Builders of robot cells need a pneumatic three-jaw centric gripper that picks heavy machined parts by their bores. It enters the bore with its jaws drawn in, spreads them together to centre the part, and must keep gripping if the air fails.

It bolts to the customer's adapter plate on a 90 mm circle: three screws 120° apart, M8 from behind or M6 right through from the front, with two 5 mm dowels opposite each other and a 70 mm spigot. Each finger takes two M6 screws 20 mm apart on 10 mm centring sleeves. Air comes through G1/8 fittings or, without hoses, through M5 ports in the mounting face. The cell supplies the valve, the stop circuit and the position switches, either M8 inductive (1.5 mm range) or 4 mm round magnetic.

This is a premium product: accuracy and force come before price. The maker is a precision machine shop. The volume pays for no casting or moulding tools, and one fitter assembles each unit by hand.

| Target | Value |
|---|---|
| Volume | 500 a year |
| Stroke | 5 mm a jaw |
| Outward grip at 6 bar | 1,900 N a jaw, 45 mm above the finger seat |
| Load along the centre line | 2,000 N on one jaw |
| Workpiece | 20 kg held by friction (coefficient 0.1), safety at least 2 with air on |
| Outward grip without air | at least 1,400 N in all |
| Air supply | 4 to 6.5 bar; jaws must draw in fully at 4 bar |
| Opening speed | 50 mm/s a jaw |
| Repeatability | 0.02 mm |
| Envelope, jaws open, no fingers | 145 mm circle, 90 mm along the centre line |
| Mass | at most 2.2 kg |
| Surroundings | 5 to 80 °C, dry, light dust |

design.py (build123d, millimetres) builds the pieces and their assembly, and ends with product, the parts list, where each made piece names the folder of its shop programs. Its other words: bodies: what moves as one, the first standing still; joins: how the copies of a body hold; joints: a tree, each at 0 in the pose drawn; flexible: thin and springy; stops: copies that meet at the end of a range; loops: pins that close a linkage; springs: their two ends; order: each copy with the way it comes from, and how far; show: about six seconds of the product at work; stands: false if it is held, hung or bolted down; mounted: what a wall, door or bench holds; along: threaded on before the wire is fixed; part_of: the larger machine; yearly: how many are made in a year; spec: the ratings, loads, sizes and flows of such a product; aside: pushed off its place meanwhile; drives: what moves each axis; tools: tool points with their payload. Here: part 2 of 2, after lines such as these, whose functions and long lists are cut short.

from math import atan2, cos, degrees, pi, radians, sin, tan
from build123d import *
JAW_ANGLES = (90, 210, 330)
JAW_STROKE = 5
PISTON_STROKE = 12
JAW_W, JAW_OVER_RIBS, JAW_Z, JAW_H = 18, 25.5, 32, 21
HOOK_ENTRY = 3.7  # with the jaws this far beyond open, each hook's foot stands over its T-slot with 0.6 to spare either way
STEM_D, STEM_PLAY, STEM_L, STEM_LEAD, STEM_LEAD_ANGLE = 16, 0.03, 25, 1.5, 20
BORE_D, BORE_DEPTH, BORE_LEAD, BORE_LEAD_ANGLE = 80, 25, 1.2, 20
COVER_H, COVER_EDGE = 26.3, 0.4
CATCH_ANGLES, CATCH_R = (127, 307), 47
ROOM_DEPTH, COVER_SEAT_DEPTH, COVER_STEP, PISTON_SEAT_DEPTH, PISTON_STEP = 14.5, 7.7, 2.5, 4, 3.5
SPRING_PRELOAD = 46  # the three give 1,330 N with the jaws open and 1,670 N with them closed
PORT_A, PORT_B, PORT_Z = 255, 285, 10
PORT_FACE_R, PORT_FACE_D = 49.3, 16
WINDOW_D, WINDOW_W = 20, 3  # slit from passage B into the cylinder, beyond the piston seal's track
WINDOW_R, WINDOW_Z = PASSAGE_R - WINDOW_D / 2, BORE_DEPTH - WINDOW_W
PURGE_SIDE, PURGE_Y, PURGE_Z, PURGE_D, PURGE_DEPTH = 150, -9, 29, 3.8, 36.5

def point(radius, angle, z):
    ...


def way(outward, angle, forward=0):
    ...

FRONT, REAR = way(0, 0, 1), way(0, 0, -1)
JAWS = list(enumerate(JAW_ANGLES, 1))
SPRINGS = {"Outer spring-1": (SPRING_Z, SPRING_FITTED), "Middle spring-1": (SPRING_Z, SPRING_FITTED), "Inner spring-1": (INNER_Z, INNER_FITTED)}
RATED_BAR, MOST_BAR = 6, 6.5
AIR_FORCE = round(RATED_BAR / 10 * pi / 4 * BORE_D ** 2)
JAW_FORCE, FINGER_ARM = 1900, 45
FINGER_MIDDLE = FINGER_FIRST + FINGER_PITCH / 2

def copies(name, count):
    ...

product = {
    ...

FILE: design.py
    "stops": [{"joint": "piston", "at": 0, "between": ["Piston-1", "Housing-1"]},
              {"joint": "piston", "at": -PISTON_STROKE, "between": ["Piston-1", "Spring cover-1"]}],
    "springs": [{"copy": name, "from": ["housing", point(0, 0, z)], "to": ["piston", point(0, 0, z + fitted)]}
                for name, (z, fitted) in SPRINGS.items()],
    # There are no electrics: valve, stop circuit and switches belong to the robot cell.
    # The cylinder as it opens the jaws, at 6 and at 6.5 bar and without the springs; it closes them with 4% less
    "drives": [{"joint": "piston", "by": ["Housing-1", "Piston-1"], "rated": AIR_FORCE, "peak": round(AIR_FORCE * MOST_BAR / RATED_BAR), "speed": 120}],
    # The workpiece hangs by friction on the user's three fingers, not on one jaw
    "tools": [{"on": "Jaw-1", "at": point(FINGER_MIDDLE, JAW_ANGLES[0], JAW_Z + JAW_H), "payload_kg": 20}],
    "order": [
        {"put": ["Housing-1"]},
        {"put": ["Stem seal-1"], "from": REAR, "travel": 30},
        {"put": copies("Centring pin", 2), "from": REAR, "travel": 15},
        # Each jaw is numbered with the guide that it was ground for.
        *[{"put": [f"Jaw-{n}"], "from": way(1, a), "travel": 55} for n, a in JAWS],
        # The jaws are drawn out against a setting ring. Stem and pads centre the wedge, its hooks drop into the T-slots,
        # and over its last 9 mm they draw the three jaws in along the ramps, as in every closing stroke.
        {"put": ["Wedge-1"], "from": FRONT, "travel": 40, "aside": {f"Jaw-{n}": way(HOOK_ENTRY, a) for n, a in JAWS}},
        {"put": ["Front plate-1"], "from": FRONT, "travel": 10},  # it backs the wedge while the piston goes on
        {"put": copies("Plate screw", 3), "from": FRONT, "travel": 10},
        *[{"put": [f"{name}-{n}"], "from": way(1, a), "travel": 30} for n, a in JAWS for name in ("Switch cam", "Cam setting screw", "Cam screw")],
        {"group": "piston", "steps": [
            {"put": ["Piston-1"]},
            {"put": copies("Magnet", 2), "from": FRONT, "travel": 10},
            {"put": ["Piston seal-1"], "from": REAR, "travel": 15},  # stretched over the rim
            {"put": ["Guide ring-1"], "from": FRONT, "travel": 10}]},
        # Joint face up from here on. A fixture on the centring pins holds the piston by its pin holes until the screw is tight.
        {"put": ["@piston"], "from": REAR, "travel": 35},
        {"put": ["Bonded seal-1"], "from": REAR, "travel": 20},
        {"put": ["Piston screw-1"], "from": REAR, "travel": 40},  # 20 N m
        {"put": copies("Passage ring", 2), "from": REAR, "travel": 10},
        {"put": list(SPRINGS), "from": REAR, "travel": 30},
        {"group": "cover", "steps": [
            {"put": ["Spring cover-1"]},
            {"put": ["Cover seal-1"], "from": FRONT, "travel": 5},  # stretched over the collar, it stays in its groove
            {"put": copies("Port plug", 2), "from": REAR, "travel": 10}]},
        {"put": ["@cover"], "from": REAR, "travel": SPRING_PRELOAD},  # in a press, which holds it until the screws are tight
        {"put": copies("Cover screw", 8), "from": REAR, "travel": 40},  # 2.9 N m
        *[{"put": [f"{name}-{n}"], "from": way(1, a), "travel": 20} for n, a in enumerate(CATCH_ANGLES, 1) for name in ("Cover catch", "Catch screw")],
        *[step for n, a in JAWS for step in (
            {"put": [f"Sensor bracket-{n}"], "from": way(1, a), "travel": 20},
            {"put": [f"Bracket screw-{2 * n - 1}", f"Bracket screw-{2 * n}", f"Sensor clamp screw-{n}"], "from": way(1, a), "travel": 25})],
        {"put": ["Port plug-3"], "from": way(1, PURGE_SIDE), "travel": 10},
        {"put": ["Nameplate-1"], "from": FRONT, "travel": 5},
    ],
    "show": [{"move": {"piston": to}, "seconds": seconds} for to, seconds in ((-PISTON_STROKE, 2), (0, 1)) * 2],
    "stands": False,
    "mounted": ["Spring cover-1"],
    "part_of": "industrial robot",
    "spec": {
        "grams": 1950,
        "size": [None, COVER_H + JAW_Z + JAW_H, None],
        "mates": [["Housing-1", "G1/8"], ["Spring cover-1", "PCD 90"], ["Spring cover-1", "M8"], ["Jaw-1", "M6"]],
        "work": [{"drive": "piston", "by": "fluid", "out": f"jaw {n}", "travel": JAW_STROKE, "newtons": JAW_FORCE, "rated": AIR_FORCE} for n, _ in JAWS],
        "loads": [{"in": "Housing-1", "bar": MOST_BAR}, {"in": "Spring cover-1", "bar": MOST_BAR},
                  {"on": "Jaw-1", "newtons": 2000, "way": FRONT}, {"joint": "jaw 1", "newtons": JAW_FORCE},
                  {"on": "Jaw-1", "newtons": JAW_FORCE, "way": way(-1, JAW_ANGLES[0]), "at": point(FINGER_MIDDLE, JAW_ANGLES[0], JAW_Z + JAW_H + FINGER_ARM)}],
        # Each port feeds its own side of the piston; the seals keep the two apart.
        "flows": [
            {"of": "air", "bar": RATED_BAR, "in": point(PORT_FACE_R - 2, PORT_A, PORT_Z), "out": point(STEM_D / 2 + 4, PORT_A, -ROOM_DEPTH / 2), "bore": 2.5},
            {"of": "air", "bar": RATED_BAR, "in": point(PORT_FACE_R - 2, PORT_B, PORT_Z), "out": point(BORE_D / 2 + 1.5, PORT_B, WINDOW_Z + WINDOW_W / 2), "bore": 2.5}],
    },
}
